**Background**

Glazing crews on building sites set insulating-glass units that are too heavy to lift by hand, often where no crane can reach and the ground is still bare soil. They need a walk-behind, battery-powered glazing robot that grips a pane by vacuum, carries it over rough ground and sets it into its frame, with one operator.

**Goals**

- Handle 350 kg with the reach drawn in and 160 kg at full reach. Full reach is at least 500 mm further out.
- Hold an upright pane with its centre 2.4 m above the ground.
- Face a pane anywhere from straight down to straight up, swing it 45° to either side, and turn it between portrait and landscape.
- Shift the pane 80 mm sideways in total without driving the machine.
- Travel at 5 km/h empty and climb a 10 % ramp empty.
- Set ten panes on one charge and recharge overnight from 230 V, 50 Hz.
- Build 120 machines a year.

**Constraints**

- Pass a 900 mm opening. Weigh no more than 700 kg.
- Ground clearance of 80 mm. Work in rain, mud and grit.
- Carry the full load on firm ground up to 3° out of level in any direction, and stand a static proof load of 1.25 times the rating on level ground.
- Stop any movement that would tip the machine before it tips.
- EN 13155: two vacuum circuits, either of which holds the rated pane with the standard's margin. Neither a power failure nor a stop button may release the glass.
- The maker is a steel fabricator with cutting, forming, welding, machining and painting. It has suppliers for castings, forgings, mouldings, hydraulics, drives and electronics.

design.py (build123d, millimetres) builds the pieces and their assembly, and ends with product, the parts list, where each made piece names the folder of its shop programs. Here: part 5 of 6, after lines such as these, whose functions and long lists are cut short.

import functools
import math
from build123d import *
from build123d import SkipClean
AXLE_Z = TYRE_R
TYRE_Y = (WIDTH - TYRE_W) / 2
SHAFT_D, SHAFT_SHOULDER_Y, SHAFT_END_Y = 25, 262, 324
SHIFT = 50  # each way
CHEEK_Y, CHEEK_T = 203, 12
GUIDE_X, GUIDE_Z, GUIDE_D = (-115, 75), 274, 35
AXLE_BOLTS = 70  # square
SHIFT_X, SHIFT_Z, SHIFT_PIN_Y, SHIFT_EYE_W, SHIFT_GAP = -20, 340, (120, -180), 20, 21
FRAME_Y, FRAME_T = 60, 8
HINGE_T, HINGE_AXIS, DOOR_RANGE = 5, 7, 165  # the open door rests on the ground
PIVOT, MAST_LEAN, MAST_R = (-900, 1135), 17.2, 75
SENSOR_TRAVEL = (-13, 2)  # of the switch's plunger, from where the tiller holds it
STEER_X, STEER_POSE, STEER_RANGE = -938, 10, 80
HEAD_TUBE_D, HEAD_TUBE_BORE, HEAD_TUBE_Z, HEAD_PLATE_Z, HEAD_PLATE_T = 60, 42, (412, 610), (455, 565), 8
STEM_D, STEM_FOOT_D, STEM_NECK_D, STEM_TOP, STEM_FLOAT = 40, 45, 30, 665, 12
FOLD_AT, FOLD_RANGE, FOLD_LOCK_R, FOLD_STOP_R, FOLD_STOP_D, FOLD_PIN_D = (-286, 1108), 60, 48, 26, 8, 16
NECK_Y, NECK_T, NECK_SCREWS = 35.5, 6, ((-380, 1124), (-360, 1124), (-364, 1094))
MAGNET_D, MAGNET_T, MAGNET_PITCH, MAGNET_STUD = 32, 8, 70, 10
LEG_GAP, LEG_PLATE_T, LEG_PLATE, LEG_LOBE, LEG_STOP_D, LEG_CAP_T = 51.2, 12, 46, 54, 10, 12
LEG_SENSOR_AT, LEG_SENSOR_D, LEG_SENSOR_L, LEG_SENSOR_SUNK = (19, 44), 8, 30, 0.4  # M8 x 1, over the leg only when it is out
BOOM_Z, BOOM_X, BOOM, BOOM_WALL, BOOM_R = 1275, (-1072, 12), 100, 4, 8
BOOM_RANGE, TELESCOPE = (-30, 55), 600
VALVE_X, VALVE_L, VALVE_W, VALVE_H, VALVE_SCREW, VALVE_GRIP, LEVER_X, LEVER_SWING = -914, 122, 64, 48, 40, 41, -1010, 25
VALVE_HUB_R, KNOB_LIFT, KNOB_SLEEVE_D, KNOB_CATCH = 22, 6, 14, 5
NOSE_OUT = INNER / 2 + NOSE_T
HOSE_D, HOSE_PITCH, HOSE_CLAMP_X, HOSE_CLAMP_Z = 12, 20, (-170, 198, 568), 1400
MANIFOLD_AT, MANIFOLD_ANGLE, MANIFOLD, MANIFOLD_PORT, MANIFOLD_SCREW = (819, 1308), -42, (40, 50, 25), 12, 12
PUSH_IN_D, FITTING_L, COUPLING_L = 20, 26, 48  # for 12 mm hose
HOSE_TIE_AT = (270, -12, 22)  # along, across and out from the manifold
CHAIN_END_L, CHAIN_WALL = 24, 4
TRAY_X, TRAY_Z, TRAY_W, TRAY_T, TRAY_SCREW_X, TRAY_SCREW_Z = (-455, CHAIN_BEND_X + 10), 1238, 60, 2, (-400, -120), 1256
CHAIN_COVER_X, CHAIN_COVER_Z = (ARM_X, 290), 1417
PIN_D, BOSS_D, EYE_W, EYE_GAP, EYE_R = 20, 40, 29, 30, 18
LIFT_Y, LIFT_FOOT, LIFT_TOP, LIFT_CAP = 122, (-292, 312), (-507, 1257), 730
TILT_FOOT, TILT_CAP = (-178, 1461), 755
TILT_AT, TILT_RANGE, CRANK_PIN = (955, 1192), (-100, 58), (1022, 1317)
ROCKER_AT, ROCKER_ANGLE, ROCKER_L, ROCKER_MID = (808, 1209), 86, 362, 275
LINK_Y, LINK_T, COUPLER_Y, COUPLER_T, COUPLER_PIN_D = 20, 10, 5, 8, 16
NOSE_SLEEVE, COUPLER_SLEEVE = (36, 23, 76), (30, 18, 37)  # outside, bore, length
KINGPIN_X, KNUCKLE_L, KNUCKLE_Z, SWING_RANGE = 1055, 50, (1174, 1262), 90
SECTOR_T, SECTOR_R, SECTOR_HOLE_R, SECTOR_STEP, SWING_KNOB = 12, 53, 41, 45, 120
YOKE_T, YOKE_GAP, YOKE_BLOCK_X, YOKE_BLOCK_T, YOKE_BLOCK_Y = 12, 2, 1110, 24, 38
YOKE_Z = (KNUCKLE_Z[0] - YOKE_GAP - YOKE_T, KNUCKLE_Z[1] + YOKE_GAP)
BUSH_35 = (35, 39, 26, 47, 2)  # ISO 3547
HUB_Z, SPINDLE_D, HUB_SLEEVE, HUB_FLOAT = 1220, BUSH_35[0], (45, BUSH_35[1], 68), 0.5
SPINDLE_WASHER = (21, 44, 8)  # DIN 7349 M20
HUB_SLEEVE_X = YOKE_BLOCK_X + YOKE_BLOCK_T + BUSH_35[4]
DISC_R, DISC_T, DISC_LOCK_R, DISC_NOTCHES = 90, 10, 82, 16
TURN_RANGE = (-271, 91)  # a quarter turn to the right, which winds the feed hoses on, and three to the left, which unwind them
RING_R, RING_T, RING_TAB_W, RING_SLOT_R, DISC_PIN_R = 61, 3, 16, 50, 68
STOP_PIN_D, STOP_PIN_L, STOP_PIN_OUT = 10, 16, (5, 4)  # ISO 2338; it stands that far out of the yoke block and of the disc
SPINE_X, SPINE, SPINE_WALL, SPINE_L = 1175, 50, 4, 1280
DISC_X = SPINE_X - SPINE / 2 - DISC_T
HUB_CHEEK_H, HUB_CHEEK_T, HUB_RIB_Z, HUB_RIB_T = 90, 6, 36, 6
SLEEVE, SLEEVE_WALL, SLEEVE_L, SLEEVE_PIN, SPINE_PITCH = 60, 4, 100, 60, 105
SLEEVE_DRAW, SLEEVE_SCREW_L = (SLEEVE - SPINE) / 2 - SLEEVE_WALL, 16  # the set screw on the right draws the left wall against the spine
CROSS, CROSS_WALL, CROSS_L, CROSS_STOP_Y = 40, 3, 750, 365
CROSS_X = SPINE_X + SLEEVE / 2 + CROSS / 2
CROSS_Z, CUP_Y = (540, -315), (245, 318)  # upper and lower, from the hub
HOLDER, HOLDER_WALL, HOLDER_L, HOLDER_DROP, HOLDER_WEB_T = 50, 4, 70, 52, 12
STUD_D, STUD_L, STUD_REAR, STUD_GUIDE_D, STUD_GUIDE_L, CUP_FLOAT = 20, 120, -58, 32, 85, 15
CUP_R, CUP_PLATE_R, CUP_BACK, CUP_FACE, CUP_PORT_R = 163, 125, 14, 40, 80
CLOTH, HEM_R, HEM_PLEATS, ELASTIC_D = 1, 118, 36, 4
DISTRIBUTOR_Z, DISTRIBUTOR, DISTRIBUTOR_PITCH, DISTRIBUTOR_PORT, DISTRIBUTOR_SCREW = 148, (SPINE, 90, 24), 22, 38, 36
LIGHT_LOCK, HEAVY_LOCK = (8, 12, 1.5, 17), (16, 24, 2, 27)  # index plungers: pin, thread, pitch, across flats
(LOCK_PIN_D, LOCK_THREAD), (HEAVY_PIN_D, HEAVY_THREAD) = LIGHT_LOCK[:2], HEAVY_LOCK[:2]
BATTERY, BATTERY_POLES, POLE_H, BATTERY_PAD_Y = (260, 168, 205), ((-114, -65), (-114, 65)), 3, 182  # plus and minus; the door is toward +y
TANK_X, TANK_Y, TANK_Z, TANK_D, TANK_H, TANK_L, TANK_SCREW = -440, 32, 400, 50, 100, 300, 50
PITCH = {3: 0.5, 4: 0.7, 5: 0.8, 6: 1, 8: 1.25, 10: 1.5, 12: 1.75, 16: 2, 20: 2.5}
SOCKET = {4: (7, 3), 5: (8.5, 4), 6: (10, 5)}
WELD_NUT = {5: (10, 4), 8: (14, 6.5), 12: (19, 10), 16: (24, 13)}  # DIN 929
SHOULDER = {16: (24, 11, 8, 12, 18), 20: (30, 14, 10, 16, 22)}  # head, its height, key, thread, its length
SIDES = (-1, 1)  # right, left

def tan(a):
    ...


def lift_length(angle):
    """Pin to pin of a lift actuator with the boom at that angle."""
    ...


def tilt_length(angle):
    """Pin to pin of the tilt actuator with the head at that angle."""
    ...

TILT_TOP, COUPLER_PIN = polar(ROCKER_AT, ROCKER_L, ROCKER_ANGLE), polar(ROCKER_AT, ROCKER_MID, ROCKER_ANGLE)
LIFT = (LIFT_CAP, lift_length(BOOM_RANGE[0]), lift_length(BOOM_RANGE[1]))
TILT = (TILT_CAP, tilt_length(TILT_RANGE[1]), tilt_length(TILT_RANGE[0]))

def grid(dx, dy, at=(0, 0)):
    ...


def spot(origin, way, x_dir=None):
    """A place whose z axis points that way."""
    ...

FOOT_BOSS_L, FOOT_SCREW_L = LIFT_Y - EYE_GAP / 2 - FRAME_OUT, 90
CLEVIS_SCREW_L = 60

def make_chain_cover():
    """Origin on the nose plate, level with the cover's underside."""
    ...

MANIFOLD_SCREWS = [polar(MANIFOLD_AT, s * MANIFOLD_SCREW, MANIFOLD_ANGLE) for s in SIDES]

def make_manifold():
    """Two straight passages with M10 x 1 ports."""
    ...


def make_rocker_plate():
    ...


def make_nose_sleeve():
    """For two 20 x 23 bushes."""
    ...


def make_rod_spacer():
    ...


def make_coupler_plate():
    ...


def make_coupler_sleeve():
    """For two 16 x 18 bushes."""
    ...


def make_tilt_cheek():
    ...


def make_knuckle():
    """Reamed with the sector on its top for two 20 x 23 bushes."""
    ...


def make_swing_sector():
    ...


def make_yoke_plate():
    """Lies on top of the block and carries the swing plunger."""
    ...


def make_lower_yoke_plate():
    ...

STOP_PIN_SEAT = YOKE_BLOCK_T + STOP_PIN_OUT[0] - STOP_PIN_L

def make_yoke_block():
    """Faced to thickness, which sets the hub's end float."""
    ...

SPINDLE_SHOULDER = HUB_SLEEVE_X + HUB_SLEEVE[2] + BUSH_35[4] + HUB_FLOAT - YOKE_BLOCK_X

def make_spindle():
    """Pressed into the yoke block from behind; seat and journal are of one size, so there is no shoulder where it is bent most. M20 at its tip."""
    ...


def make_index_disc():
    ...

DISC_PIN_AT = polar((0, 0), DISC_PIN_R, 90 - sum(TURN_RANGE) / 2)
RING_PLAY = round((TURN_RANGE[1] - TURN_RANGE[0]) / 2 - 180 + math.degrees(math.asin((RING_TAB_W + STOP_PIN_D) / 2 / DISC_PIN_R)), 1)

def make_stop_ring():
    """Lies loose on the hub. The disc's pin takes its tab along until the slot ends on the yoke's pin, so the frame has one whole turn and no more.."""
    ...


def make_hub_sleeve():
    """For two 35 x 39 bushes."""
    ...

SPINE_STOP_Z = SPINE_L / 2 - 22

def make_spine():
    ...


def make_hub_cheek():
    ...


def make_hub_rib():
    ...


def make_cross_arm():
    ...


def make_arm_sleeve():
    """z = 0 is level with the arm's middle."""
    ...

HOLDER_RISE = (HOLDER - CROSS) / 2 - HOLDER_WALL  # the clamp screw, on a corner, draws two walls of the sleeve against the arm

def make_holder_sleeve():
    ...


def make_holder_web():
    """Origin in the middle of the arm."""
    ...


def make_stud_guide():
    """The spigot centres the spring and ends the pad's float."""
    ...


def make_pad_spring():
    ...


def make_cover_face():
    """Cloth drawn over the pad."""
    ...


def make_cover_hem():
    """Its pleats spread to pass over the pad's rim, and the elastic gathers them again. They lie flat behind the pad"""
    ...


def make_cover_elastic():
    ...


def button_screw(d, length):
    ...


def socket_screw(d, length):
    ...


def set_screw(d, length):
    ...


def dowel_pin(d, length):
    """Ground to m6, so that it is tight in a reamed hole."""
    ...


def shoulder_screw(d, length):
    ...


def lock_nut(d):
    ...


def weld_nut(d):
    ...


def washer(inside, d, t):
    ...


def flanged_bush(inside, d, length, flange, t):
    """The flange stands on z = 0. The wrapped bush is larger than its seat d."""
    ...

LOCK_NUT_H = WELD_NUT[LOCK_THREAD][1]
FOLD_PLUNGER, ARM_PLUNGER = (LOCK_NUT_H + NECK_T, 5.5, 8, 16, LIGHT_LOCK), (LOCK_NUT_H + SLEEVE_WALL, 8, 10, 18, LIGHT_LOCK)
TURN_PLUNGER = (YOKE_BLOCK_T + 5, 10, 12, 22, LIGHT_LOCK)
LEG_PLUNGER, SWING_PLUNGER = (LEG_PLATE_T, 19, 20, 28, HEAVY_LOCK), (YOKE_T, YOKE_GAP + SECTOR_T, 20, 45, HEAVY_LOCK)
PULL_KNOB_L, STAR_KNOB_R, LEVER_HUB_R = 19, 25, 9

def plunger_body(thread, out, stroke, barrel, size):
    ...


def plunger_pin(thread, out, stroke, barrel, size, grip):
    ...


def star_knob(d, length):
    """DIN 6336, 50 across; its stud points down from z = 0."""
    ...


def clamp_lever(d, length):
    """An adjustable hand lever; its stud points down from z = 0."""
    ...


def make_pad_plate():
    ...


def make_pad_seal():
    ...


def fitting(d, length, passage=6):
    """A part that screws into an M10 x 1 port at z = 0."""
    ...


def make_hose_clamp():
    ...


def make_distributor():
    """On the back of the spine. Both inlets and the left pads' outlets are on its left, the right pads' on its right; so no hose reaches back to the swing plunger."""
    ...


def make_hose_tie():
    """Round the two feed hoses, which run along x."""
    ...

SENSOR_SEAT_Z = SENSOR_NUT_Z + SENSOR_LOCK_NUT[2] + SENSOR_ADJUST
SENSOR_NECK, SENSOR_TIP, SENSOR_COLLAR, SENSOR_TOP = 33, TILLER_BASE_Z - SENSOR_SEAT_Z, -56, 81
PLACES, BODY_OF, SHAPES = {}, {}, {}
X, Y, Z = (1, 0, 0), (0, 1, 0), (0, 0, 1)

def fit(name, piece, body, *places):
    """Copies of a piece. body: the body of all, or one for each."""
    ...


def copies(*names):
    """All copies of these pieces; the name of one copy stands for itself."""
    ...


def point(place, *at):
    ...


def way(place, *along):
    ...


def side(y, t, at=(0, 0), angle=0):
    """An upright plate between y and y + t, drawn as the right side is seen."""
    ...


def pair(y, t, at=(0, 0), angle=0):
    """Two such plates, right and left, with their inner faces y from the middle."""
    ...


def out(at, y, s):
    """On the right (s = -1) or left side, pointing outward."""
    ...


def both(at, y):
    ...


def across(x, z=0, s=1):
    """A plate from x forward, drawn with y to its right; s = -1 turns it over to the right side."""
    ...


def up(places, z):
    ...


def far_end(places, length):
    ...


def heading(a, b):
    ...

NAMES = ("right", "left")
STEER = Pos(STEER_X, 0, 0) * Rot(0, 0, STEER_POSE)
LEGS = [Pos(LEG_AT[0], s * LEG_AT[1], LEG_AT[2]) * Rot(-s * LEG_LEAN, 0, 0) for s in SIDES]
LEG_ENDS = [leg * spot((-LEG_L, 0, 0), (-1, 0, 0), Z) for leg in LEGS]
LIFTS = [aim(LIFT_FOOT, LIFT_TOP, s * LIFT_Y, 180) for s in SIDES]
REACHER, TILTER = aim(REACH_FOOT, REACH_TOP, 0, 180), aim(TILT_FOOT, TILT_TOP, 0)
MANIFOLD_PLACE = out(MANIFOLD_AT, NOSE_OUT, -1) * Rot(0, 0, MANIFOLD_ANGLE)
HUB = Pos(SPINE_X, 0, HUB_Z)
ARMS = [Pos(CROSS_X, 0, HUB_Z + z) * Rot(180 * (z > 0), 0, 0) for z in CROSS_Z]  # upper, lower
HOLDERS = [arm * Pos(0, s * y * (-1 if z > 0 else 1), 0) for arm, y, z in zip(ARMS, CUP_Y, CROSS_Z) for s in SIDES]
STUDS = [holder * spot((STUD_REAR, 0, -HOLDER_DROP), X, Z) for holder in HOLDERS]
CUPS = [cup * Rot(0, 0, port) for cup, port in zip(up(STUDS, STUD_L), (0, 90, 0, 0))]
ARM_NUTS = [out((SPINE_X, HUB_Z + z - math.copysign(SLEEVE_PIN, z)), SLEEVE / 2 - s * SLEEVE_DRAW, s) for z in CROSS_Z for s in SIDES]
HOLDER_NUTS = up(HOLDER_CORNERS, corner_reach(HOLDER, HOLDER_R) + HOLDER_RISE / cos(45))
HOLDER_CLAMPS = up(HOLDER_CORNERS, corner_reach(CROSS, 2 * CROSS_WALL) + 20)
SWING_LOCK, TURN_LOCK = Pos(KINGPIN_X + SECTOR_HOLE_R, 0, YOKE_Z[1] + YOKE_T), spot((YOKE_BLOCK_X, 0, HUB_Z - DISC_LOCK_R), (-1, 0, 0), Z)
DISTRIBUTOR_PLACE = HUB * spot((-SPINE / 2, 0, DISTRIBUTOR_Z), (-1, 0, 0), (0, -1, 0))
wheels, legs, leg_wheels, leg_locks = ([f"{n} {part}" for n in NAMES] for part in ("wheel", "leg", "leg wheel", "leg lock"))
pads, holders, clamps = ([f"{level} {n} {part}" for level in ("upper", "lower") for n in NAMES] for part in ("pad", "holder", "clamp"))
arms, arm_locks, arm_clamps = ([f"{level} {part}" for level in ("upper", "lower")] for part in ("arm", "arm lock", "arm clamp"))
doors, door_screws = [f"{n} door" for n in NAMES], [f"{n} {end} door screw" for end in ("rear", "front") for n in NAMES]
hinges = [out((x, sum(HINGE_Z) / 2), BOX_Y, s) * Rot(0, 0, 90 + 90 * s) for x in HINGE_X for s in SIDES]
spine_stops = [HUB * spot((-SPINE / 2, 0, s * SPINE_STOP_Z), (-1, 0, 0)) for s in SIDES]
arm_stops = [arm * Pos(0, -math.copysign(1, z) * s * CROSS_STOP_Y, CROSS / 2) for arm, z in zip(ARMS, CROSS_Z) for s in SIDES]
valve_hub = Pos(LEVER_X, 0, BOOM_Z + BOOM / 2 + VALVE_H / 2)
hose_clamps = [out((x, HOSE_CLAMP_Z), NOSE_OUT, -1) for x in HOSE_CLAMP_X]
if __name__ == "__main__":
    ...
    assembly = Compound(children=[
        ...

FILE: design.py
        *fit("Chain cover", make_chain_cover(), "inner boom", Pos(0, NOSE_OUT, CHAIN_COVER_Z)),  # Chain cover
        *fit("Cover screw", button_screw(5, 8), "inner boom", *[out((x, HOSE_CLAMP_Z), NOSE_OUT + TRAY_T, 1) for x in HOSE_CLAMP_X[:2]]),  # Cover screw
        *fit("Hose clamp", make_hose_clamp(), "inner boom", *hose_clamps),  # Hose clamp
        *fit("Clamp screw", button_screw(5, 25), "inner boom", *up(hose_clamps, 18)),  # Clamp screw
        *fit("Manifold screw", button_screw(5, 30), "inner boom", *[out(p, NOSE_OUT + MANIFOLD[2], -1) for p in MANIFOLD_SCREWS]),  # Manifold screw
        *fit("Manifold", make_manifold(), "inner boom", MANIFOLD_PLACE),  # Manifold
        *fit("Hose fitting", fitting(PUSH_IN_D, FITTING_L), "inner boom", *[MANIFOLD_PLACE * spot((-MANIFOLD[0] / 2, s * MANIFOLD_PORT, MANIFOLD[2] / 2), (-1, 0, 0), Y) for s in SIDES]),  # Hose fitting
        *fit("Hose coupling", fitting(PUSH_IN_D, COUPLING_L), "inner boom", *[MANIFOLD_PLACE * spot((MANIFOLD[0] / 2, s * MANIFOLD_PORT, MANIFOLD[2] / 2), X, Y) for s in SIDES]),  # Hose coupling
        *fit("Hose tie", make_hose_tie(), "inner boom", MANIFOLD_PLACE * Pos(HOSE_TIE_AT)),  # Hose tie
        # Tilt linkage
        *fit("Rocker plate", make_rocker_plate(), "rocker", *pair(LINK_Y, LINK_T, ROCKER_AT, ROCKER_ANGLE)),  # Rocker plate
        *fit("Nose sleeve", make_nose_sleeve(), ["rocker", "wrist"], *[out(p, -NOSE_SLEEVE[2] / 2, 1) for p in (ROCKER_AT, TILT_AT)]),  # Nose sleeve
        *fit("Nose bush", flanged_bush(PIN_D, 23, 21.5, 30, 1.5), ["rocker"] * 2 + ["wrist"] * 4, *both(ROCKER_AT, NOSE_SLEEVE[2] / 2), *both(TILT_AT, NOSE_SLEEVE[2] / 2), *[spot((KINGPIN_X, 0, z), (0, 0, s)) for z, s in zip(KNUCKLE_Z, SIDES)]),  # Nose bush
        *fit("Rod spacer", make_rod_spacer(), "rocker", *both(TILT_TOP, EYE_GAP / 2)),  # Rod spacer
        *fit("Rod screw", shoulder_screw(PIN_D, 2 * (LINK_Y + LINK_T)), "rocker", out(TILT_TOP, LINK_Y + LINK_T, -1)),  # Rod screw
        *fit("Rod nut", lock_nut(16), "rocker", out(TILT_TOP, LINK_Y + LINK_T, 1)),  # Rod nut
        *fit("Coupler plate", make_coupler_plate(), "coupler", *pair(COUPLER_Y, COUPLER_T, COUPLER_PIN, heading(COUPLER_PIN, CRANK_PIN))),  # Coupler plate
        *fit("Coupler sleeve", make_coupler_sleeve(), "coupler", *[out(p, -COUPLER_SLEEVE[2] / 2, 1) for p in (COUPLER_PIN, CRANK_PIN)]),  # Coupler sleeve
        *fit("Coupler bush", flanged_bush(COUPLER_PIN_D, 18, 17, 24, 1), "coupler", *both(COUPLER_PIN, COUPLER_SLEEVE[2] / 2), *both(CRANK_PIN, COUPLER_SLEEVE[2] / 2)),  # Coupler bush
        *fit("Coupler screw", shoulder_screw(COUPLER_PIN_D, 2 * (LINK_Y + LINK_T)), ["rocker", "wrist"], *[out(p, LINK_Y + LINK_T, -1) for p in (COUPLER_PIN, CRANK_PIN)]),  # Coupler screw
        *fit("Coupler nut", lock_nut(12), ["rocker", "wrist"], *[out(p, LINK_Y + LINK_T, 1) for p in (COUPLER_PIN, CRANK_PIN)]),  # Coupler nut
        *fit("Tilt cheek", make_tilt_cheek(), "wrist", *pair(LINK_Y, LINK_T, TILT_AT)),  # Tilt cheek
        *fit("Knuckle", make_knuckle(), "wrist", Pos(KINGPIN_X, 0, KNUCKLE_Z[0])),  # Knuckle
        *fit("Swing sector", make_swing_sector(), "wrist", Pos(KINGPIN_X, 0, KNUCKLE_Z[1] - SECTOR_T)),  # Swing sector
        # Yoke
        *fit("Yoke plate", make_yoke_plate(), "yoke", Pos(KINGPIN_X, 0, YOKE_Z[1])),  # Yoke plate
        *fit("Lower yoke plate", make_lower_yoke_plate(), "yoke", Pos(KINGPIN_X, 0, YOKE_Z[0])),  # Lower yoke plate
        *fit("Yoke block", make_yoke_block(), "yoke", across(YOKE_BLOCK_X, HUB_Z)),  # Yoke block
        *fit("Spindle", make_spindle(), "yoke", across(YOKE_BLOCK_X, HUB_Z)),  # Spindle
        *fit("Spindle washer", washer(*SPINDLE_WASHER), "yoke", across(YOKE_BLOCK_X + SPINDLE_SHOULDER, HUB_Z)),  # Spindle washer
        *fit("Spindle nut", lock_nut(20), "yoke", across(YOKE_BLOCK_X + SPINDLE_SHOULDER + SPINDLE_WASHER[2], HUB_Z)),  # Spindle nut
        *fit("Swing plunger", plunger_body(*SWING_PLUNGER), "yoke", SWING_LOCK),  # Swing plunger
        *fit("Swing plunger pin", plunger_pin(*SWING_PLUNGER, "rod"), "swing lock", SWING_LOCK),  # Swing plunger pin
        *fit("Turn plunger", plunger_body(*TURN_PLUNGER), "yoke", TURN_LOCK),  # Turn plunger
        *fit("Turn plunger pin", plunger_pin(*TURN_PLUNGER, "knob"), "turn lock", TURN_LOCK),  # Turn plunger pin
        *fit("Stop pin", dowel_pin(STOP_PIN_D, STOP_PIN_L), ["yoke", "frame"], across(YOKE_BLOCK_X + STOP_PIN_SEAT, HUB_Z - RING_SLOT_R), across(DISC_X - STOP_PIN_OUT[1], HUB_Z) * Pos(DISC_PIN_AT)),  # Stop pin
        *fit("Stop ring", make_stop_ring(), "stop ring", across((HUB_SLEEVE_X + DISC_X - RING_T) / 2, HUB_Z)),  # Stop ring
        # Suction frame
        *fit("Spine", make_spine(), "frame", HUB),  # Spine
        *fit("Hub sleeve", make_hub_sleeve(), "frame", across(HUB_SLEEVE_X, HUB_Z)),  # Hub sleeve
        *fit("Hub bush", flanged_bush(*BUSH_35), "frame", across(HUB_SLEEVE_X, HUB_Z, -1), across(HUB_SLEEVE_X + HUB_SLEEVE[2], HUB_Z)),  # Hub bush
        *fit("Index disc", make_index_disc(), "frame", across(DISC_X, HUB_Z)),  # Index disc
        *fit("Hub cheek", make_hub_cheek(), "frame", *both((SPINE_X, HUB_Z), SPINE / 2)),  # Hub cheek
        *fit("Hub rib", make_hub_rib(), "frame", *[HUB * Pos(-SPINE / 2, s * (SPINE / 2 + HUB_CHEEK_T), e * HUB_RIB_Z - s * HUB_RIB_T / 2) * Rot(90 - 90 * s, 0, 0) for s in SIDES for e in SIDES]),  # Hub rib
        *fit("Spine stop", socket_screw(6, 12), "frame", *spine_stops),  # Spine stop
        *fit("Spine nut", lock_nut(6), "frame", *far_end(spine_stops, SPINE_WALL)),  # Spine nut
        *fit("Distributor", make_distributor(), "frame", DISTRIBUTOR_PLACE),  # Distributor
        *fit("Distributor screw", button_screw(4, 30), "frame", *[DISTRIBUTOR_PLACE * Pos(0, s * DISTRIBUTOR_SCREW, DISTRIBUTOR[2]) for s in SIDES]),  # Distributor screw
        *fit("Cross arm", make_cross_arm(), arms, *[arm * Rot(90, 0, 0) for arm in ARMS]),  # Cross arm
        *fit("Arm sleeve", make_arm_sleeve(), arms, *[Pos(SPINE_X - CROSS_X, -SLEEVE_DRAW, 0) * arm for arm in ARMS]),  # Arm sleeve
        *fit("Arm stop", socket_screw(6, 12), [arm for arm in arms for _ in SIDES], *arm_stops),  # Arm stop
        *fit("Arm stop nut", lock_nut(6), [arm for arm in arms for _ in SIDES], *far_end(arm_stops, CROSS_WALL)),  # Arm stop nut
        *fit("Arm nut", weld_nut(LOCK_THREAD), [arm for arm in arms for _ in SIDES], *ARM_NUTS),  # Arm nut
        *fit("Arm screw", set_screw(LOCK_THREAD, SLEEVE_SCREW_L), arm_clamps, *up(ARM_NUTS[::2], SLEEVE_SCREW_L - SLEEVE_WALL - 2 * SLEEVE_DRAW)),  # Arm screw
        *fit("Arm plunger", plunger_body(*ARM_PLUNGER), arms, *up(ARM_NUTS[1::2], LOCK_NUT_H)),  # Arm plunger
        *fit("Arm plunger pin", plunger_pin(*ARM_PLUNGER, "knob"), arm_locks, *up(ARM_NUTS[1::2], LOCK_NUT_H)),  # Arm plunger pin
        *fit("Holder sleeve", make_holder_sleeve(), holders, *[h * Pos(-HOLDER_RISE, 0, HOLDER_RISE) * Rot(90, 0, 0) for h in HOLDERS]),  # Holder sleeve
        *fit("Holder web", make_holder_web(), holders, *[h * side(-HOLDER_WEB_T / 2, HOLDER_WEB_T) for h in HOLDERS]),  # Holder web
        *fit("Stud guide", make_stud_guide(), holders, *STUDS),  # Stud guide
        *fit("Holder nut", weld_nut(8), holders, *HOLDER_NUTS),  # Holder nut
        *fit("Holder knob", star_knob(8, 20), clamps[:2], *HOLDER_CLAMPS[:2]),  # Holder knob
        *fit("Holder lever", clamp_lever(8, 20), clamps[2:], *HOLDER_CLAMPS[2:]),  # Holder lever
        *fit("Pad spring", make_pad_spring(), holders, *up(STUDS, STUD_GUIDE_L)),  # Pad spring
        *fit("Pad stud", shoulder_screw(STUD_D, STUD_L), pads, *far_end(STUDS, 0)),  # Pad stud
        *fit("Pad plate", make_pad_plate(), pads, *CUPS),  # Pad plate
        *fit("Pad seal", make_pad_seal(), pads, *CUPS),  # Pad seal
        *fit("Cover face", make_cover_face(), pads, *CUPS),  # Cover face
        *fit("Cover hem", make_cover_hem(), pads, *up(CUPS, CUP_BACK - CLOTH)),  # Cover hem
        *fit("Cover elastic", make_cover_elastic(), pads, *up(CUPS, CUP_BACK - CLOTH)),  # Cover elastic
    ])

    BLUE, RED, ZINC, BLACK = "#1c2a80 paint", "#b81420 paint", "zinc steel", "black plastic"
    S235, S355, ALLOY = "mild steel S235", "structural steel S355", "alloy steel 42CrMo4"

    def made(material, finish, *names):
        return {name: {"folder": name.lower().replace(" ", "_"), "material": material, "finish": finish} for name in names}

    def standard(size, *names):
        return {name: {"bought": size} for name in names}

    def unit(sold_as, material, finish, grams, *threads):
        return {"bought": sold_as, "material": material, "finish": finish, "grams": grams, **({"threads": list(threads)} if threads else {})}

    def thread(male, d, start, end, pitch=None):
        return {"male": male, "d": d, "pitch": pitch or PITCH[d], "from": list(start), "to": list(end)}

    def shoulder(d, length):
        size, run = SHOULDER[d][3:]
        return unit(f"ISO 7379 shoulder screw {d}x{length} M{size}", ALLOY, "blackened steel", round(d * d * (length + 45) / 162), thread(True, size, (0, 0, -length), (0, 0, -length - run)))

    def welded_nut(d, finish, *names, pitch=None):
        across, height = WELD_NUT[d]
        sold_as = f"weld nut DIN 929 M{d}" + (f"x{pitch}" if pitch else "")
        return {name: unit(sold_as, S235, finish, round(height * (across**2 - d**2) / 150), thread(False, d, (0, 0, 0), (0, 0, height), pitch)) for name in names}

    def actuator(name, rating, tube_grams, rod_grams):
        sold_as = f"electric linear actuator 24 V 18 A, self-locking lead screw, end switches and Hall encoder, lead with plug, {rating}"
        return {f"{name} motor": unit(sold_as, "aluminium A380", "#1e1f22 paint", 4300), f"{name} tube": unit(sold_as, "aluminium 6063-T6", "aluminium", tube_grams),
                f"{name} cap": unit(sold_as, "PA6", BLACK, 40), f"{name} rod": unit(sold_as, "stainless steel 304", "chrome", rod_grams)}

    def plunger(name, sizes, grip, finish):
        pin, d, pitch, _ = sizes[4]
        sold_as = f"spring index plunger M{d}x{pitch}, hardened pin {pin}, stroke {sizes[2]}, {grip}"
        return {name: unit(sold_as, "free-cutting steel 11SMnPb30", ZINC, round((sizes[3] + sizes[0] / 2 - 2) * pin / 8), thread(True, d, (0, 0, 0), (0, 0, -sizes[0]), pitch)),
                f"{name} pin": unit(sold_as, "bearing steel 100Cr6", finish, 10 * pin - 30)}

    def bush(size, grams):
        return unit(f"flanged PTFE composite bush ISO 3547 {size}", "phosphor bronze", "bronze", grams)

    def flat_washer(size, grams):
        return unit(size, S235, ZINC, grams)

    port = thread(True, 10, (0, 0, 0), (0, 0, -7), 1)
    AXLE = "transaxle gear motor 24 V 1000 W, gearbox 32:1 with differential and spring-applied brake of 6 N m on the motor"
    TILLER = "tiller head 24 V with throttle and belly switch"
    FRONT_WHEEL = "wheel with turf tyre 15x6.00-6, six plies, 3.2 bar"
    REAR_WHEEL = "wheel with turf tyre 4.00-6, six plies, 5 bar, 550 kg at 6 km/h"
    CHAIN = "energy chain 25 x 44, radius 77, end brackets with brass inserts"
    SENSOR = "plunger limit switch 24 V, M16x1.5 neck, two contacts that open 4 mm apart, travel 15"
    VALVE = "twin 3/2 vacuum hand valve with lift-to-unlock knob, lever switch 24 V and a gauge port behind each outlet"
    STATION = "pendant station 24 V, ten buttons, two vacuum warning lamps, emergency stop, two brass inserts M6"
    CUP = "suction pad 320, M16, push-in elbow for 12 mm hose"
    POWER_PLUG = "touch-proof and keyed, 150 A continuous on 25 mm2, 300 A for a minute"
    SHIFT_UNIT = "electric linear actuator 24 V 6 A, self-locking lead screw, end switches, lead with plug, 4 kN, stroke 100"
    # Screws that have no lock nut are set with medium threadlocker, but for those of the doors and the lid.
    pieces = {
        **made(S355, BLUE, "Frame plate", "Pivot doubler", "Head tube", "Guide tube", "Keel boss", "Wall boss", "Ballast rod", "Leg beam", "Leg plate", "Carrier cheek", "Carrier ear", "Shift anchor", "Anchor ear",
               "Boom tube", "Boom gusset", "Pivot sleeve", "Gusset boss", "Clevis pad", "Clevis block", "Clevis ear", "Clevis bridge", "Head plate", "Side wall"),
        **made(S235, BLUE, "Floor", "Mast web", "Rear wall", "Right front wall", "Left front wall", "Door post", "Deck tab", "Battery runner", "Battery stop", "Bonnet strap", "Nose bar", "Ballast spacer", "Leg stop", "Door",
               "Door rail", "Bonnet top", "Bonnet cheek", "Mast front cover", "Mast rear cover", "Sensor arm", "Tiller hub", "Tiller side", "Tiller front", "Tiller back", "Right neck plate", "Left neck plate",
               "Boom cap", "Boom mouth", "Lifting eye", "Switch guard", "Seam tab", "Right deck", "Left deck", "Slope cover"),
        **made(S355, RED, "Leg tube", "Leg cap", "Fork crown", "Fork leg", "Steering stem", "Steering peg", "Inner tube", "Nose plate", "Arm web", "Nose boss"),
        **made(S235, RED, "Right mudguard", "Left mudguard", "Chain tray", "Chain cover"),
        **made(S235, "#a03426 paint", "Front plate"),
        **made("cast iron", RED, "Right ballast", "Left ballast", "Right inner ballast", "Left inner ballast"),
        **made(S355, ZINC, "Rocker plate", "Nose sleeve", "Coupler plate", "Coupler sleeve", "Tilt cheek", "Knuckle", "Swing sector", "Yoke plate", "Lower yoke plate", "Yoke block", "Spine", "Hub sleeve", "Index disc", "Hub cheek",
               "Hub rib", "Cross arm", "Arm sleeve", "Holder sleeve", "Holder web", "Stud guide", "Axle keeper", "Stop ring"),
        **made("steel C45", ZINC, "Wheel hub", "Rear axle", "Axle spacer", "Distance tube", "Rod spacer", "Bar cap", "Stem collar"),
        **made("steel C45", "black paint", "Ballast collar"),
        **made(ALLOY, ZINC, "Leg pin", "Fold pin", "Boom pin", "Long pin", "Nose pin", "Spindle"),
        **made("steel C45", "chrome", "Guide bar"),
        **made("acetal (POM)", BLACK, "Guide bush", "Mouth pad", "Tail pad", "Thrust washer", "Dust cap"),
        **made("spring steel", "black paint", "Stem spring"),
        **made("stainless steel 304", "stainless steel", "Right corner bracket", "Left corner bracket", "Pad spring", "Pad shim"),
        **made("aluminium 5052-H32", "aluminium", "Lid", "Name plate"),
        **made("aluminium 5052-H32", "#8a8d90 paint", "Control shelf"),
        **made("aluminium 6061-T6", "aluminium", "Manifold", "Deck post"),
        **made("rubber EPDM", "black rubber", "Lid gasket"),
        **made("fabric", "#b01e36 fabric", "Cover face", "Cover hem"),
        **made("FR4", "green", "Logic board"),
        **standard("ISO10642 M10x25", "Bar bolt"), **standard("ISO4017 M10x25", "Axle bolt"), **standard("ISO4017 M10x20", "Hub bolt"), **standard("ISO4017 M10x16", "Wheel bolt"),
        **standard("ISO4017 M10x50", "Cross bolt"), **standard("ISO7380 M10x50", "Shift screw"), **standard("ISO7380 M10x20", "Pin screw"), **standard("ISO7380 M8x16", "Fold screw"),
        **standard("ISO7380 M8x20", "Fold stop"), **standard("ISO7380 M6x20", "Neck screw"), **standard("ISO7380 M6x16", "Front screw", "Door screw", "Reservoir screw"),
        **standard("ISO7380 M6x14", "Mouth screw"), **standard("ISO7380 M6x8", "Nose screw"), **standard("ISO7380 M5x25", "Clamp screw"), **standard("ISO7380 M5x16", "Mast screw", "Hinge screw"),
        **standard("ISO7380 M5x14", "Corner screw", "Post screw"), **standard("ISO7380 M5x12", "Isolator screw", "Lid screw", "Mudguard screw", "Panel screw"), **standard("ISO7380 M5x10", "Deck screw", "Rail screw", "Buffer screw"),
        **standard("ISO7380 M5x8", "Bonnet screw", "Cheek screw", "Cover screw"), **standard("ISO7380 M8x12", "Cap screw"), **standard("ISO7380 M4x25", "Plug screw", "Connector screw"),
        **standard("ISO7380 M5x30", "Manifold screw"), **standard("ISO7380 M4x30", "Distributor screw"), **standard("ISO4026 M6x16", "Mouth peg"), **standard("ISO4035 M16x1.5", "Switch lock nut"),
        **standard("ISO7380 M4x12", "Shelf screw", "Pump screw", "Charger screw", "Socket screw"), **standard("ISO7380 M4x8", "Unit screw"),
        **standard("ISO7380 M4x6", "Chain screw", "Tray screw", "Bush screw"), **standard("ISO7380 M3x6", "Board screw", "Name plate screw"), **standard("ISO4762 M4x25", "Keeper screw"), **standard("ISO4762 M4x45", "Valve screw"),
        **standard("ISO4762 M6x12", "Spine stop", "Arm stop"), **standard("ISO10642 M5x10", "Pad screw"), **standard("ISO4026 M8x12", "Collar screw"), **standard("STANDOFF M3x12", "Standoff"),
        **standard("ISO4762 M6x20", "Pole screw"), **standard("ISO7380 M4x10", "Brow screw"), **standard("ISO2338 10x16", "Stop pin"), **standard("ISO4035 M8x1", "Leg sensor nut"),
        **standard("ISO10511 M4", "Pump nut", "Charger nut", "Socket nut", "Plug nut", "Brow nut"), **standard("ISO7040 M5", "Hinge nut", "Corner nut", "Mudguard nut", "Panel nut"), **standard("ISO7040 M6", "Spine nut", "Arm stop nut"),
        **standard("ISO7040 M10", "Shift nut"), **standard("ISO7040 M12", "Coupler nut"), **standard("ISO7040 M16", "Rod nut"), **standard("ISO7040 M20", "Spindle nut"),
        **welded_nut(5, BLUE, "Lid nut", "Mast nut"), **welded_nut(8, BLUE, "Fold stop nut", "Cap nut"), **welded_nut(8, ZINC, "Holder nut"),
        **welded_nut(12, BLUE, "Fold plunger nut", pitch=1.5), **welded_nut(12, ZINC, "Arm nut", pitch=1.5), **welded_nut(16, BLUE, "Sensor nut", pitch=1.5),
        **standard("BEARING 6204", "Wheel bearing inner", "Wheel bearing outer"),
        "Hub washer": flat_washer("washer DIN 9021 M10", 12), "Pin washer": flat_washer("washer DIN 9021 M10", 12),
        "Fold washer": flat_washer("washer DIN 9021 M8", 6), "Spindle washer": flat_washer("washer DIN 7349 M20", 73),
        **dict.fromkeys(("Valve washer", "Tray washer"), unit("lock washer DIN 128 A4", "spring steel", ZINC, 0.2)),
        "Leg axle": shoulder(16, 30), "Foot screw": shoulder(PIN_D, FOOT_SCREW_L), "Clevis screw": shoulder(PIN_D, CLEVIS_SCREW_L), "Rod screw": shoulder(PIN_D, 2 * (LINK_Y + LINK_T)),
        "Coupler screw": shoulder(COUPLER_PIN_D, 2 * (LINK_Y + LINK_T)), "Pad stud": shoulder(STUD_D, STUD_L),
        "Pivot bush": bush("25x28x26.5", 28), "Nose bush": bush("20x23x21.5", 19), "Coupler bush": bush("16x18x17", 8), "Hub bush": bush("35x39x26", 54), "Stem bush": bush("40x44x26", 62),
        "Wheel key": unit("parallel key DIN 6885 A 8x7x40", "steel C45", "steel", 17),
        "Arm screw": unit("set screw ISO 4026 M12x1.5, 16 long", ALLOY, "blackened steel", 11, thread(True, LOCK_THREAD, (0, 0, 0), (0, 0, -SLEEVE_SCREW_L), LIGHT_LOCK[2])),
        "Transaxle": unit(AXLE, "aluminium A380", "#2a2b2e paint", 17000, *[thread(False, 10, (x, s * CHEEK_Y, z), (x, s * (CHEEK_Y - 12), z)) for s in SIDES for x, z in grid(AXLE_BOLTS, AXLE_BOLTS)]),
        "Axle shaft": unit(AXLE, ALLOY, "steel", 660, thread(False, 10, (0, 0, SHAFT_END_Y), (0, 0, SHAFT_END_Y - 22))),
        "Front rim": unit(FRONT_WHEEL, "steel DC01", "#b4b8bc paint", 1700), "Front tyre": unit(FRONT_WHEEL, "rubber NR", "black rubber", 3200),
        "Rear rim": unit(REAR_WHEEL, "steel DC01", "#b4b8bc paint", 1500), "Rear tyre": unit(REAR_WHEEL, "rubber NR", "black rubber", 2100),
        "Leg wheel": unit("polyamide wheel 84 x 28, bore 16", "PA6", "#e4e0d2 plastic", 140),
        **actuator("Lift", "15 kN, 9 mm/s, stroke 550", 2500, 1500), **actuator("Telescope", "10 kN, 13 mm/s, stroke 600", 3000, 1700), **actuator("Tilt", "15 kN, 9 mm/s, stroke 500", 2600, 1500),
        "Shift actuator": unit(SHIFT_UNIT, "aluminium A380", "#1e1f22 paint", 2400), "Shift rod": unit(SHIFT_UNIT, "stainless steel 304", "chrome", 350),
        **plunger("Leg plunger", LEG_PLUNGER, "lever", "stainless steel"), **plunger("Fold plunger", FOLD_PLUNGER, "ball knob", "#8c1420 plastic"),
        **plunger("Swing plunger", SWING_PLUNGER, "ball on a rod", BLACK), **plunger("Turn plunger", TURN_PLUNGER, "long thread", BLACK), **plunger("Arm plunger", ARM_PLUNGER, "knob", BLACK),
        "Holder lever": unit("adjustable clamp lever M8x20", "steel C45", BLACK, 80, thread(True, 8, (0, 0, 0), (0, 0, -20))),
        "Holder knob": unit("star knob DIN 6336 50, M8x20", "steel C45", BLACK, 45, thread(True, 8, (0, 0, 0), (0, 0, -20))),
        "Cover elastic": unit("elastic cord 4 mm, closed to a ring", "rubber NR", "#8c1420 rubber", 9),
        "Pad plate": unit(CUP, "aluminium 6061-T6", "aluminium", 1700, thread(False, 16, (0, 0, 0), (0, 0, 24))), "Pad seal": unit(CUP, "rubber EPDM", "#55585a rubber", 700),
        "Frame leaf": unit("screw-on hinge 64 x 39", "aluminium 6063-T6", "aluminium", 32), "Door leaf": unit("screw-on hinge 64 x 39", "aluminium 6063-T6", "aluminium", 18),
        "Hose grommet": unit("grommet 32 x 22 for 8 mm plate", "rubber EPDM", "#8a8d90 rubber", 9),
        "Cable grommet": unit("grommet 10 x 5 for 3 mm sheet", "rubber EPDM", "black rubber", 1),
        "Tiller grommet": unit("grommet 20 x 10 for 2 mm sheet", "rubber EPDM", "black rubber", 2),
        "Deck plug": unit("blanking plug 25 for 3 mm sheet", "rubber EPDM", "#8a8d90 rubber", 4),
        "Cable tie": unit("cable tie 200 x 5", "PA6", BLACK, 1), "Hose tie": unit("cable tie 200 x 5", "PA6", BLACK, 1),
        "Slot trim": unit("clip-on edge trim for 3 mm sheet, cut to 400", "rubber EPDM", "#55585a rubber", 12),
        "Mast trim": unit("clip-on edge trim for 3 mm sheet, cut to 100", "rubber EPDM", "#55585a rubber", 3),
        "Battery buffer": unit("rubber buffer 15 x 18 with steel insert M5", "rubber NR", "black rubber", 6, thread(False, 5, (0, 0, 0), (0, 0, 9))),
        "Hose clamp": unit("twin hose clamp DIN 3015, 12 mm", "aluminium 6061-T6", "aluminium", 40),
        "Hose fitting": unit("push-in fitting M10x1 for 12 mm hose", "brass C360", "nickel", 35, port),
        "Hose coupling": unit("quick coupling M10x1 for 12 mm hose, whose plug seals itself", "brass C360", "nickel", 70, port),
        "Distributor": unit("twin push-in distributor, two inlets and four outlets for 12 mm hose", "aluminium 6061-T6", "aluminium", 260),
        "Drag chain": unit(CHAIN, "PA6-GF30", BLACK, 330), "Chain end": unit(CHAIN, "PA6-GF30", BLACK, 15, thread(False, 4, (0, 0, 0), (0, 0, CHAIN_WALL))),
        "Hand valve": unit(VALVE, "aluminium 6061-T6", "aluminium", 1100), "Valve lever": unit(VALVE, "stainless steel 303", "stainless steel", 50), "Valve knob": unit(VALVE, "stainless steel 303", BLACK, 40),
        "Valve switch": unit(VALVE, "PA6", BLACK, 40),
        "Vacuum pump": unit("diaphragm vacuum pump 24 V 60 W, 30 l/min, -80 kPa", "aluminium A380", "#35373a paint", 1400),
        "Reservoir": unit("vacuum reservoir 1.1 l", "aluminium 6061-T6", "aluminium", 700, *[thread(False, 6, (s * TANK_SCREW, FRAME_Y - TANK_Y, 0), (s * TANK_SCREW, FRAME_Y - TANK_Y - 11, 0)) for s in SIDES],
                          *[thread(False, 10, (TANK_L / 2, 0, s * 12.5), (TANK_L / 2 - 9, 0, s * 12.5), 1) for s in SIDES]),
        "Vacuum switch": unit("vacuum switch 24 V, on at -68 kPa, off at -75 kPa, M10x1", "brass C360", BLACK, 70, port),
        "Check valve": unit("check valve with filter and water trap M10x1", "brass C360", "brass", 85, port),
        "Vacuum gauge": unit("panel vacuum gauge 40, 0 to -1 bar, with clip and a 24 V alarm contact that opens at -60 kPa", "stainless steel 304", "chrome", 70),
        "Battery": unit("sealed lead battery 12 V 75 Ah, M6 insert poles", "PP", "#3c3f44 plastic", 23000, *[thread(False, 6, (*p, BATTERY[2] + POLE_H), (*p, BATTERY[2] + POLE_H - 12)) for p in BATTERY_POLES]),
        "Pole lug": unit("insulated pole terminal M6 for 25 mm2", "PBT-GF30 V0", BLACK, 40),
        "Battery plug": unit(f"two-pole plug with clip, {POWER_PLUG}", "PC", "#b8281e plastic", 90), "Battery socket": unit(f"two-pole socket, {POWER_PLUG}", "PC", "#b8281e plastic", 90),
        "Battery strap": unit("battery carrying strap, webbing 25", "fabric", "black fabric", 30),
        "Battery pad": unit("self-adhesive foam pad 60 x 30 x 12", "foam", "black foam", 3),
        "Door foam": unit("self-adhesive foam strip 224 x 30 x 6", "foam", "black foam", 5),
        "Charger": unit("battery charger 230 V to 24 V 12 A, IP67, with fused and earthed mains inlet and an interlock contact that opens with mains on", "aluminium A380", "#1670b8 paint", 2400),
        "Traction controller": unit("traction motor controller 24 V 180 A peak, 70 A continuous, IP65, with brake output, enable input, inhibit input and RS-485", "ABS V0", BLACK, 650),
        "Contactor": unit("sealed contactor 24 V coil, 200 A continuous, 400 A for a minute", "PBT-GF30 V0", BLACK, 450),
        "Main fuse": unit("slow strip fuse 150 A in an insulated holder that bolts onto an M6 pole", "PBT-GF30 V0", "#b8281e plastic", 110),
        "Small fuse": unit("blade fuse 20 A in its holder", "PBT-GF30 V0", BLACK, 40),
        "Actuator driver": unit("potted reversing DC motor driver 24 V 25 A with current limit, Hall input, enable input, RS-485 and keyed plugs", "ABS V0", "#4c7a52 plastic", 90),
        "Fuse block": unit("blade fuse block 24 V 100 A, five ways of 25 A, with minus bar", "PBT-GF30 V0", BLACK, 120),
        "Isolator": unit("battery isolator switch 24 V 250 A", "PA6-GF30 V0", BLACK, 160), "Isolator key": unit("battery isolator switch 24 V 250 A", "PA6", "#c01820 plastic", 15),
        "Emergency stop": unit("emergency stop button 22 mm, 24 V 3 A, with clip", "PA6-GF30 V0", "#c01820 plastic", 60),
        "Horn": unit("panel sounder with flashing red lamps, 5 V 60 mA, 100 dB at 0.6 m, IP67, with clip", "PC", "#c01820 plastic", 35),
        "Leg sensor": unit("inductive proximity switch 24 V, M8x1, flush, 4 mm, NPN, IP67", "stainless steel 303", "stainless steel", 12, thread(True, LEG_SENSOR_D, (0, 0, 0), (0, 0, LEG_SENSOR_L), 1)),
        "Overload switch": unit(SENSOR, "zinc", "#45484c paint", 250, thread(True, 16, (0, 0, 0), (0, 0, -SENSOR_NECK), 1.5)), "Overload plunger": unit(SENSOR, "stainless steel 303", "stainless steel", 10),
        "Pendant socket": unit("industrial connector 16 poles, 24 V", "aluminium A380", "#26282b paint", 150),
        "Charge plug": unit("battery connector 50 A", "PC", "#b4b8bc plastic", 45),
        **{name: unit(STATION, "ABS", finish, grams, thread(False, 6, (0, MAGNET_T, z), (0, MAGNET_T + MAGNET_STUD + 2, z)))
           for name, finish, grams, z in (("Pendant head", BLACK, 300, 0), ("Pendant", "#8d9094 plastic", 350, -MAGNET_PITCH))},
        "Pendant magnet": unit("ferrite pot magnet 32 x 8, M6 stud, 80 N", S235, "chrome", 35, thread(True, 6, (0, 0, 0), (0, 0, -MAGNET_STUD))),
        "Tiller head": unit(TILLER, "PA6-GF30", "#3a3d42 plastic", 1700, *[thread(False, 6, (u, s * NECK_Y, z), (u, s * (NECK_Y - 15), z)) for u, z in NECK_SCREWS for s in SIDES]),
        "Belly switch": unit(TILLER, "PA6", "#b8281e plastic", 90), "Throttle": unit(TILLER, "PA6", "#b8281e plastic", 30),
        "Key pad": unit(TILLER, "PA6", "#d0d2d4 plastic", 20), "Rocker switch": unit(TILLER, "PA6", "#b8281e plastic", 6),
    }


    # Joins

    def seams(kind, name, *others):
        """Every copy of a piece with those copies of the others that it meets."""
        boxes = {copy: SHAPES[copy].bounding_box(optimal=False) for copy in copies(name, *others)}

        def meet(a, b):
            return all(p - 0.4 < s and r - 0.4 < q for p, q, r, s in zip(a.min, a.max, b.min, b.max))

        return [[a, b, kind] for a in copies(name) for b in copies(*others) if BODY_OF[a] == BODY_OF[b] and meet(boxes[a], boxes[b])]

    WELDS = {
        "Carrier ear": ["Carrier cheek"],
        "Frame plate": ["Floor", "Pivot doubler", "Mast web", "Head plate", "Guide tube", "Nose bar", "Keel boss", "Ballast rod", "Ballast spacer", "Leg beam", "Rear wall"],
        "Head tube": ["Head plate"], "Shift anchor": ["Guide tube", "Anchor ear"], "Floor": ["Rear wall", "Right front wall", "Left front wall", "Door post", "Battery runner"], "Battery stop": ["Battery runner"],
        "Rear wall": ["Door post", "Deck tab"], "Right front wall": ["Door post", "Deck tab", "Side wall"], "Left front wall": ["Door post", "Deck tab", "Side wall"],
        "Side wall": ["Wall boss", "Bonnet strap", "Leg beam"], "Leg plate": ["Leg beam", "Leg stop"], "Leg cap": ["Leg tube"], "Bonnet top": ["Bonnet cheek"], "Sensor arm": ["Mast rear cover", "Sensor nut", "Switch guard"],
        "Lid nut": ["Right deck", "Left deck"], "Bonnet strap": ["Seam tab"], "Boom cap": ["Cap nut"], "Fold plunger nut": ["Right neck plate"], "Fold stop nut": ["Left neck plate"],
        "Fork crown": ["Fork leg", "Steering stem", "Steering peg"], "Tiller side": ["Tiller hub", "Tiller front", "Tiller back"],
        "Boom tube": ["Boom mouth", "Boom cap", "Boom gusset", "Clevis pad"], "Boom gusset": ["Pivot sleeve", "Gusset boss"], "Clevis pad": ["Clevis block"], "Clevis bridge": ["Clevis block", "Clevis ear", "Lifting eye"],
        "Nose plate": ["Inner tube", "Arm web", "Nose boss"], "Nose sleeve": ["Rocker plate", "Tilt cheek"], "Coupler sleeve": ["Coupler plate"], "Knuckle": ["Tilt cheek", "Swing sector"], "Yoke block": ["Yoke plate", "Lower yoke plate"],
        "Spine": ["Hub sleeve", "Index disc", "Hub cheek"], "Hub rib": ["Hub cheek", "Index disc"], "Arm sleeve": ["Cross arm", "Arm nut"], "Holder web": ["Holder sleeve", "Stud guide"], "Holder nut": ["Holder sleeve"],
    }
    PRESSED = {
        "Guide bush": ["Guide tube"], "Stem bush": ["Head tube"], "Wheel bearing outer": ["Rear rim"], "Pivot bush": ["Pivot sleeve"], "Nose bush": ["Nose sleeve", "Knuckle", "Swing sector"], "Coupler bush": ["Coupler sleeve"],
        "Hub bush": ["Hub sleeve"], "Spindle": ["Yoke block"], "Standoff": ["Control shelf"], "Wheel key": ["Axle shaft"], "Stop pin": ["Yoke block", "Index disc"],
    }
    joins = [
        *[join for name, others in WELDS.items() for join in seams("weld", name, *others)], *[join for name, others in PRESSED.items() for join in seams("press", name, *others)],
        *seams("clamp", "Mast rear cover", "Vacuum gauge", "Emergency stop", "Horn"), *seams("magnet", "Pendant magnet", "Tiller side-2"), *seams("sew", "Cover hem", "Cover face", "Cover elastic"),
        *[[nut, "Mast rear cover-1" if k < 6 else "Mast front cover-1", "weld"] for k, nut in enumerate(copies("Mast nut"))],
        *seams("glue", "Battery pad", "Control shelf"), *seams("glue", "Door foam", "Door rail"), *seams("tie", "Battery strap", "Battery"),
        *seams("snap", "Hose grommet", "Frame plate"), *seams("snap", "Cable grommet", "Mast rear cover"), *seams("snap", "Tiller grommet", "Tiller back"),
        *seams("snap", "Deck plug", "Slope cover"), *seams("clamp", "Slot trim", "Slope cover"), *seams("clamp", "Mast trim", "Mast front cover"), *seams("clamp", "Battery plug", "Battery socket"), *seams("tie", "Cable tie", "Telescope tube", "Tilt tube"),
        *seams("glue", "Mouth peg", "Boom mouth"),  # the headless pegs stand clear of the inner tube, so a medium-strength threadlocker holds them
    ]

    # Axes

    def hinge(name, on, moves, at, axis, span=None, **more):
        return {"name": name, "type": "hinge", "on": on, "moves": moves, "at": list(at), "axis": list(axis), **({"range": list(span)} if span else {}), **more}

    def slide(name, on, moves, at, axis, span, **more):
        return {**hinge(name, on, moves, at, axis, span, **more), "type": "slide"}

    def screw(name, on, piece, pitch, length):
        """A screw that is turned by hand, until it comes out."""
        place = PLACES[piece]
        return {**hinge(name, on, name, point(place, 0, 0, 0), way(place), (0, round(360 * length / pitch)), pitch=pitch, comes_out=True), "type": "screw"}

    def lock(name, on, piece, k, sizes):
        """An index plunger; its own spring keeps it in."""
        place = PLACES[f"{piece}-{k}"]
        return slide(name, on, name, point(place, 0, 0, 0), way(place), (0, sizes[2]), holds_by=[f"{piece} pin-{k}", f"{piece}-{k}"])

    def ends(joint, span, first, last=None):
        return [{"joint": joint, "at": at, "between": between} for at, between in zip(span, (first, last or first))]

    def xz(at, y=0):
        return [at[0], y, at[1]]

    def stroke(sizes, now):
        return round(sizes[1] - now, 1), round(sizes[2] - now, 1)

    RAISE = (0, -1, 0)
    STEERING = (-STEER_RANGE - STEER_POSE, STEER_RANGE - STEER_POSE)
    joints = [
        *[hinge(wheel, "carrier", wheel, (0, s * TYRE_Y, AXLE_Z), Y) for wheel, s in zip(wheels, SIDES)],
        slide("side shift", "carrier", "chassis", (SHIFT_X, 0, GUIDE_Z), Y, (-SHIFT, SHIFT)),
        # As the load grows, the stem spring lifts the chassis off the stem and the plunger follows.
        # After 1.5 mm, with 1010 N left on the rear wheel, the first contact opens; after 5.5 mm, with 760 N, the second; 6.5 mm of float remain.
        # Drawn in, the second opens at 420 kg and the machine tips at 520; at full reach, at 195 and 250 kg.
        {**hinge("steering", "chassis", "fork", (STEER_X, 0, sum(HEAD_TUBE_Z) / 2), Z, holds_by="hand"), "type": "turn-slide", "range": {"turn": list(STEERING), "slide": [-STEM_FLOAT, 0]}},
        slide("overload plunger", "chassis", "overload plunger", (STEER_X, 0, SENSOR_SEAT_Z + SENSOR_COLLAR), Z, SENSOR_TRAVEL),
        hinge("rear wheel", "fork", "rear wheel", (STEER_X, 0, AXLE_Z), way(STEER, *Y)),
        hinge("fold", "fork", "handle", point(STEER, *xz(FOLD_AT)), way(STEER, *RAISE), (0, FOLD_RANGE), after={"fold lock": FOLD_PLUNGER[2]}, holds_by=["Fold plunger pin-1", "Tiller side-1"]),
        lock("fold lock", "handle", "Fold plunger", 1, FOLD_PLUNGER),
        hinge("lift", "chassis", "boom", xz(PIVOT), RAISE, BOOM_RANGE),
        slide("telescope", "boom", "inner boom", (BOOM_X[1], 0, BOOM_Z), X, (-TELESCOPE, 0)),
        # The actuator's own end switches end the tilt before the frame meets the boom. With the lift, the pads face anywhere from the floor to overhead.
        hinge("tilt", "inner boom", "wrist", xz(TILT_AT), RAISE, TILT_RANGE),
        hinge("rocker", "inner boom", "rocker", xz(ROCKER_AT), RAISE),
        hinge("coupler", "rocker", "coupler", xz(COUPLER_PIN), RAISE),
        hinge("tilt case", "inner boom", "tilt case", xz(TILT_FOOT), RAISE),
        slide("tilt stroke", "tilt case", "tilt rod", point(TILTER, TILT_CAP, 0, 0), way(TILTER, *X), stroke(TILT, tilt_length(0))),
        hinge("swing", "wrist", "yoke", (KINGPIN_X, 0, HUB_Z), Z, (-SWING_RANGE, SWING_RANGE), after={"swing lock": SWING_PLUNGER[2]}, holds_by=["Swing plunger pin-1", "Swing sector-1"]),
        lock("swing lock", "yoke", "Swing plunger", 1, SWING_PLUNGER),
        hinge("turn", "yoke", "frame", (SPINE_X, 0, HUB_Z), X, TURN_RANGE, after={"turn lock": TURN_PLUNGER[2]}, holds_by=["Turn plunger pin-1", "Index disc-1"]),
        hinge("stop ring", "yoke", "stop ring", (DISC_X - RING_T, 0, HUB_Z), X, (-RING_PLAY, RING_PLAY)),
        lock("turn lock", "yoke", "Turn plunger", 1, TURN_PLUNGER),
        hinge("valve", "boom", "valve lever", point(valve_hub, 0, 0, 0), Y, (0, LEVER_SWING), after={"valve lock": KNOB_LIFT}, holds_by=["Valve knob-1", "Hand valve-1"]),
        slide("valve lock", "valve lever", "valve lock", point(valve_hub, 0, 0, 40), Z, (0, KNOB_LIFT), holds_by=["Valve knob-1", "Valve lever-1"]),
        *[slide(pad, holder, pad, point(stud, 0, 0, STUD_GUIDE_L / 2), X, (-CUP_FLOAT, 0)) for pad, holder, stud in zip(pads, holders, STUDS)],
        *[screw(name, "chassis", f"Door screw-{k}", PITCH[6], 16) for k, name in enumerate(door_screws, 1)],
    ]
    loops = [{"between": ["coupler", "wrist"], "at": xz(CRANK_PIN), "axis": list(RAISE)}, {"between": ["tilt rod", "rocker"], "at": xz(TILT_TOP), "axis": list(RAISE)}]
    stops = [
        *ends("side shift", (-SHIFT, SHIFT), ["Guide bush-1", "Carrier cheek-1"], ["Guide bush-2", "Carrier cheek-2"]),
        *ends("steering.turn", STEERING, ["Steering peg-1", "Frame plate-2"], ["Steering peg-1", "Frame plate-1"]),
        *ends("steering.slide", (-STEM_FLOAT, 0), ["Dust cap-1", "Stem bush-2"], ["Stem collar-1", "Stem bush-1"]),
        *ends("turn", TURN_RANGE, ["Stop ring-1", "Stop pin-1"]), *ends("stop ring", (-RING_PLAY, RING_PLAY), ["Stop ring-1", "Stop pin-1"]),
        *ends("fold", (0, FOLD_RANGE), ["Fold stop-1", "Tiller side-2"]), *ends("telescope", (-TELESCOPE, 0), ["Telescope rod-1", "Telescope tube-1"], ["Telescope rod-1", "Telescope cap-1"]),
        *ends("valve", (0, LEVER_SWING), ["Valve lever-1", "Hand valve-1"]),
        *[stop for k, pad in enumerate(pads, 1) for stop in ends(pad, (-CUP_FLOAT, 0), [f"Pad plate-{k}", f"Stud guide-{k}"], [f"Pad stud-{k}", f"Stud guide-{k}"])],
    ]
    # Empty, it stands sideways to 10 degrees with the boom low; with the boom fully raised, to 7 with the legs folded and to 15 with the legs out.
    # The wheel of a leg that is out stands 27 mm clear of the ground, and 16 when the tyres have sunk under the rated load.
    for k, (name, s, leg, lift) in enumerate(zip(NAMES, SIDES, LEGS, LIFTS), 1):
        joints += [
            hinge(f"{name} lift case", "chassis", f"{name} lift case", xz(LIFT_FOOT, s * LIFT_Y), RAISE),
            slide(f"{name} lift stroke", f"{name} lift case", f"{name} lift rod", point(lift, LIFT_CAP, 0, 0), way(lift, *X), stroke(LIFT, lift_length(0))),
            lock(f"{name} leg lock", "chassis", "Leg plunger", k, LEG_PLUNGER),
            hinge(f"{name} leg", "chassis", f"{name} leg", point(leg, 0, 0, 0), way(leg, 0, 0, -s), (0, 90), after={f"{name} leg lock": LEG_PLUNGER[2]}, holds_by=[f"Leg plunger pin-{k}", f"Leg tube-{k}"]),
            hinge(f"{name} door", "chassis", f"{name} door", point(hinges[k - 1], 0, 0, HINGE_AXIS), (-s, 0, 0), (0, DOOR_RANGE), holds_by="hand",
                  after={joint["name"]: joint["range"][1] for joint in joints if joint["name"] in door_screws[k - 1::2]}),
            hinge(f"{name} leg wheel", f"{name} leg", f"{name} leg wheel", point(LEG_ENDS[k - 1], 0, 0, LEG_CAP_T + 15), X),
        ]
        loops.append({"between": [f"{name} lift rod", "boom"], "at": xz(LIFT_TOP, s * LIFT_Y), "axis": list(RAISE)})
        stops += ends(f"{name} leg", (0, 90), [f"Leg tube-{k}", f"Leg stop-{2 * k - 1}"], [f"Leg tube-{k}", f"Leg stop-{2 * k}"])

    # The arms are pinned to the spine in steps and then clamped by their set screws; the holders are clamped anywhere between the arms' stop screws.
    STOP_FACE, SLEEVE_TAIL = SPINE_STOP_Z - SOCKET[6][0] / 2, SLEEVE_L - CROSS / 2
    ARM_ENDS = [((DISTRIBUTOR_Z + DISTRIBUTOR[1] / 2 + SLEEVE_TAIL, "Distributor-1"), (STOP_FACE - CROSS / 2, "Spine stop-2")), ((CROSS / 2 - STOP_FACE, "Spine stop-1"), (-DISC_R - SLEEVE_TAIL, "Index disc-1"))]
    for k, (arm, z, limits) in enumerate(zip(arms, CROSS_Z, ARM_ENDS), 1):
        span = [at - z for at, _ in limits]
        joints += [slide(arm, "frame", arm, (SPINE_X, 0, HUB_Z + z), Z, span, after={f"{arm} lock": ARM_PLUNGER[2], f"{arm} clamp": 360}, holds_by=[f"Arm screw-{k}", "Spine-1"]),
                   lock(f"{arm} lock", arm, "Arm plunger", k, ARM_PLUNGER), screw(f"{arm} clamp", arm, f"Arm screw-{k}", LIGHT_LOCK[2], SLEEVE_SCREW_L)]
        stops += ends(arm, span, *[[f"Arm sleeve-{k}", copy] for _, copy in limits])
    outmost = CROSS_STOP_Y - (SOCKET[6][0] + HOLDER_L) / 2
    plunger_end = SLEEVE / 2 - SLEEVE_DRAW + LOCK_NUT_H + ARM_PLUNGER[3] + PULL_KNOB_L
    for k, (holder, clamp, grip, s) in enumerate(zip(holders, clamps, copies("Holder knob", "Holder lever"), SIDES * 2)):
        level, y = k // 2, CUP_Y[k // 2]
        # Inwards a holder meets the other pad, the arm's sleeve or, on the left, the arm's plunger.
        inner = [(2 * (CUP_R + CLOTH) - y, [f"Cover face-{k + 1}", f"Cover face-{2 * level + 2 - k % 2}"]), ((SLEEVE + HOLDER_L) / 2 - s * SLEEVE_DRAW, [f"Holder sleeve-{k + 1}", f"Arm sleeve-{level + 1}"])]
        inner += [(plunger_end + (LEVER_HUB_R if level else STAR_KNOB_R), [grip, f"Arm plunger pin-{level + 1}"])] if s > 0 else []
        inmost, meeting = max(inner)
        span = (inmost - y, outmost - y)
        joints += [slide(holder, arms[level], holder, point(HOLDERS[k], 0, 0, 0), (0, s, 0), span, after={clamp: 360}, holds_by=[grip, f"Cross arm-{level + 1}"]), screw(clamp, holder, grip, PITCH[8], 16)]
        stops += ends(holder, span, meeting, [f"Holder sleeve-{k + 1}", f"Arm stop-{k + 1}"])

    def drive(joint, by, rated, peak, speed, **more):
        return {"joint": joint, "by": by, "rated": round(rated), "peak": round(peak), "speed": round(speed, 1), "brake": True, **more}

    def lever(length):
        """Metres of stroke to a radian, as drawn."""
        return abs(length(0.5) - length(-0.5)) / math.radians(1) / 1000

    PUSH, STALL, PACE = 15000, 17000, 9  # the lift and tilt actuators: N rated, N at the driver's current limit, mm/s
    # Only the transaxle has a brake; the actuators hold by their self-locking screws
    drives = [
        *[drive(wheel, ["Transaxle-1", f"Axle shaft-{k}"], 50, 200, 530, **{"with": other}) for k, (wheel, other) in enumerate(zip(wheels, wheels[::-1]), 1)],
        drive("side shift", ["Shift actuator-1", "Shift rod-1"], 4000, 5000, 9),
        drive("lift", ["Lift motor-1", "Lift rod-1"], 2 * PUSH * lever(lift_length), 2 * STALL * lever(lift_length), math.degrees(PACE / 1000 / lever(lift_length))),
        drive("telescope", ["Telescope motor-1", "Telescope rod-1"], 10000, 11500, 13),
        drive("tilt", ["Tilt motor-1", "Tilt rod-1"], PUSH * lever(tilt_length), STALL * lever(tilt_length), math.degrees(PACE / 1000 / lever(tilt_length))),
    ]

    # Cables and hoses

    def cable(d, *route, finish="black rubber", bend=4):
        """A line through corners, which are rounded to bend diameters where there is room. A body's name carries the corners after it."""
        body, corners = "chassis", []
        for item in route:
            if isinstance(item, str):
                body = item
            else:
                corners.append((body, Vector(*item)))
        runs = [b - a for (_, a), (_, b) in zip(corners, corners[1:])]
        slopes = [0, *[tan(a.get_angle(b) / 2) for a, b in zip(runs, runs[1:])], 0]
        through = [(*corners[0], runs[0])]
        for k, (body, corner) in enumerate(corners[1:-1], 1):
            radius = min(bend * d, runs[k - 1].length / (slopes[k - 1] + slopes[k]), runs[k].length / (slopes[k] + slopes[k + 1]))
            through += [(body, corner + run.normalized() * (sense * radius * slopes[k]), run) for sense, run in zip(SIDES, runs[k - 1:])]
        through.append((*corners[-1], runs[-1]))
        through = [a for a, b in zip(through, through[1:]) if (a[1] - b[1]).length > 1] + through[-1:]
        return {"d": d, "finish": finish, "through": [[body, [round(v, 1) for v in at], [round(v, 3) for v in run.normalized()]] for body, at, run in through]}
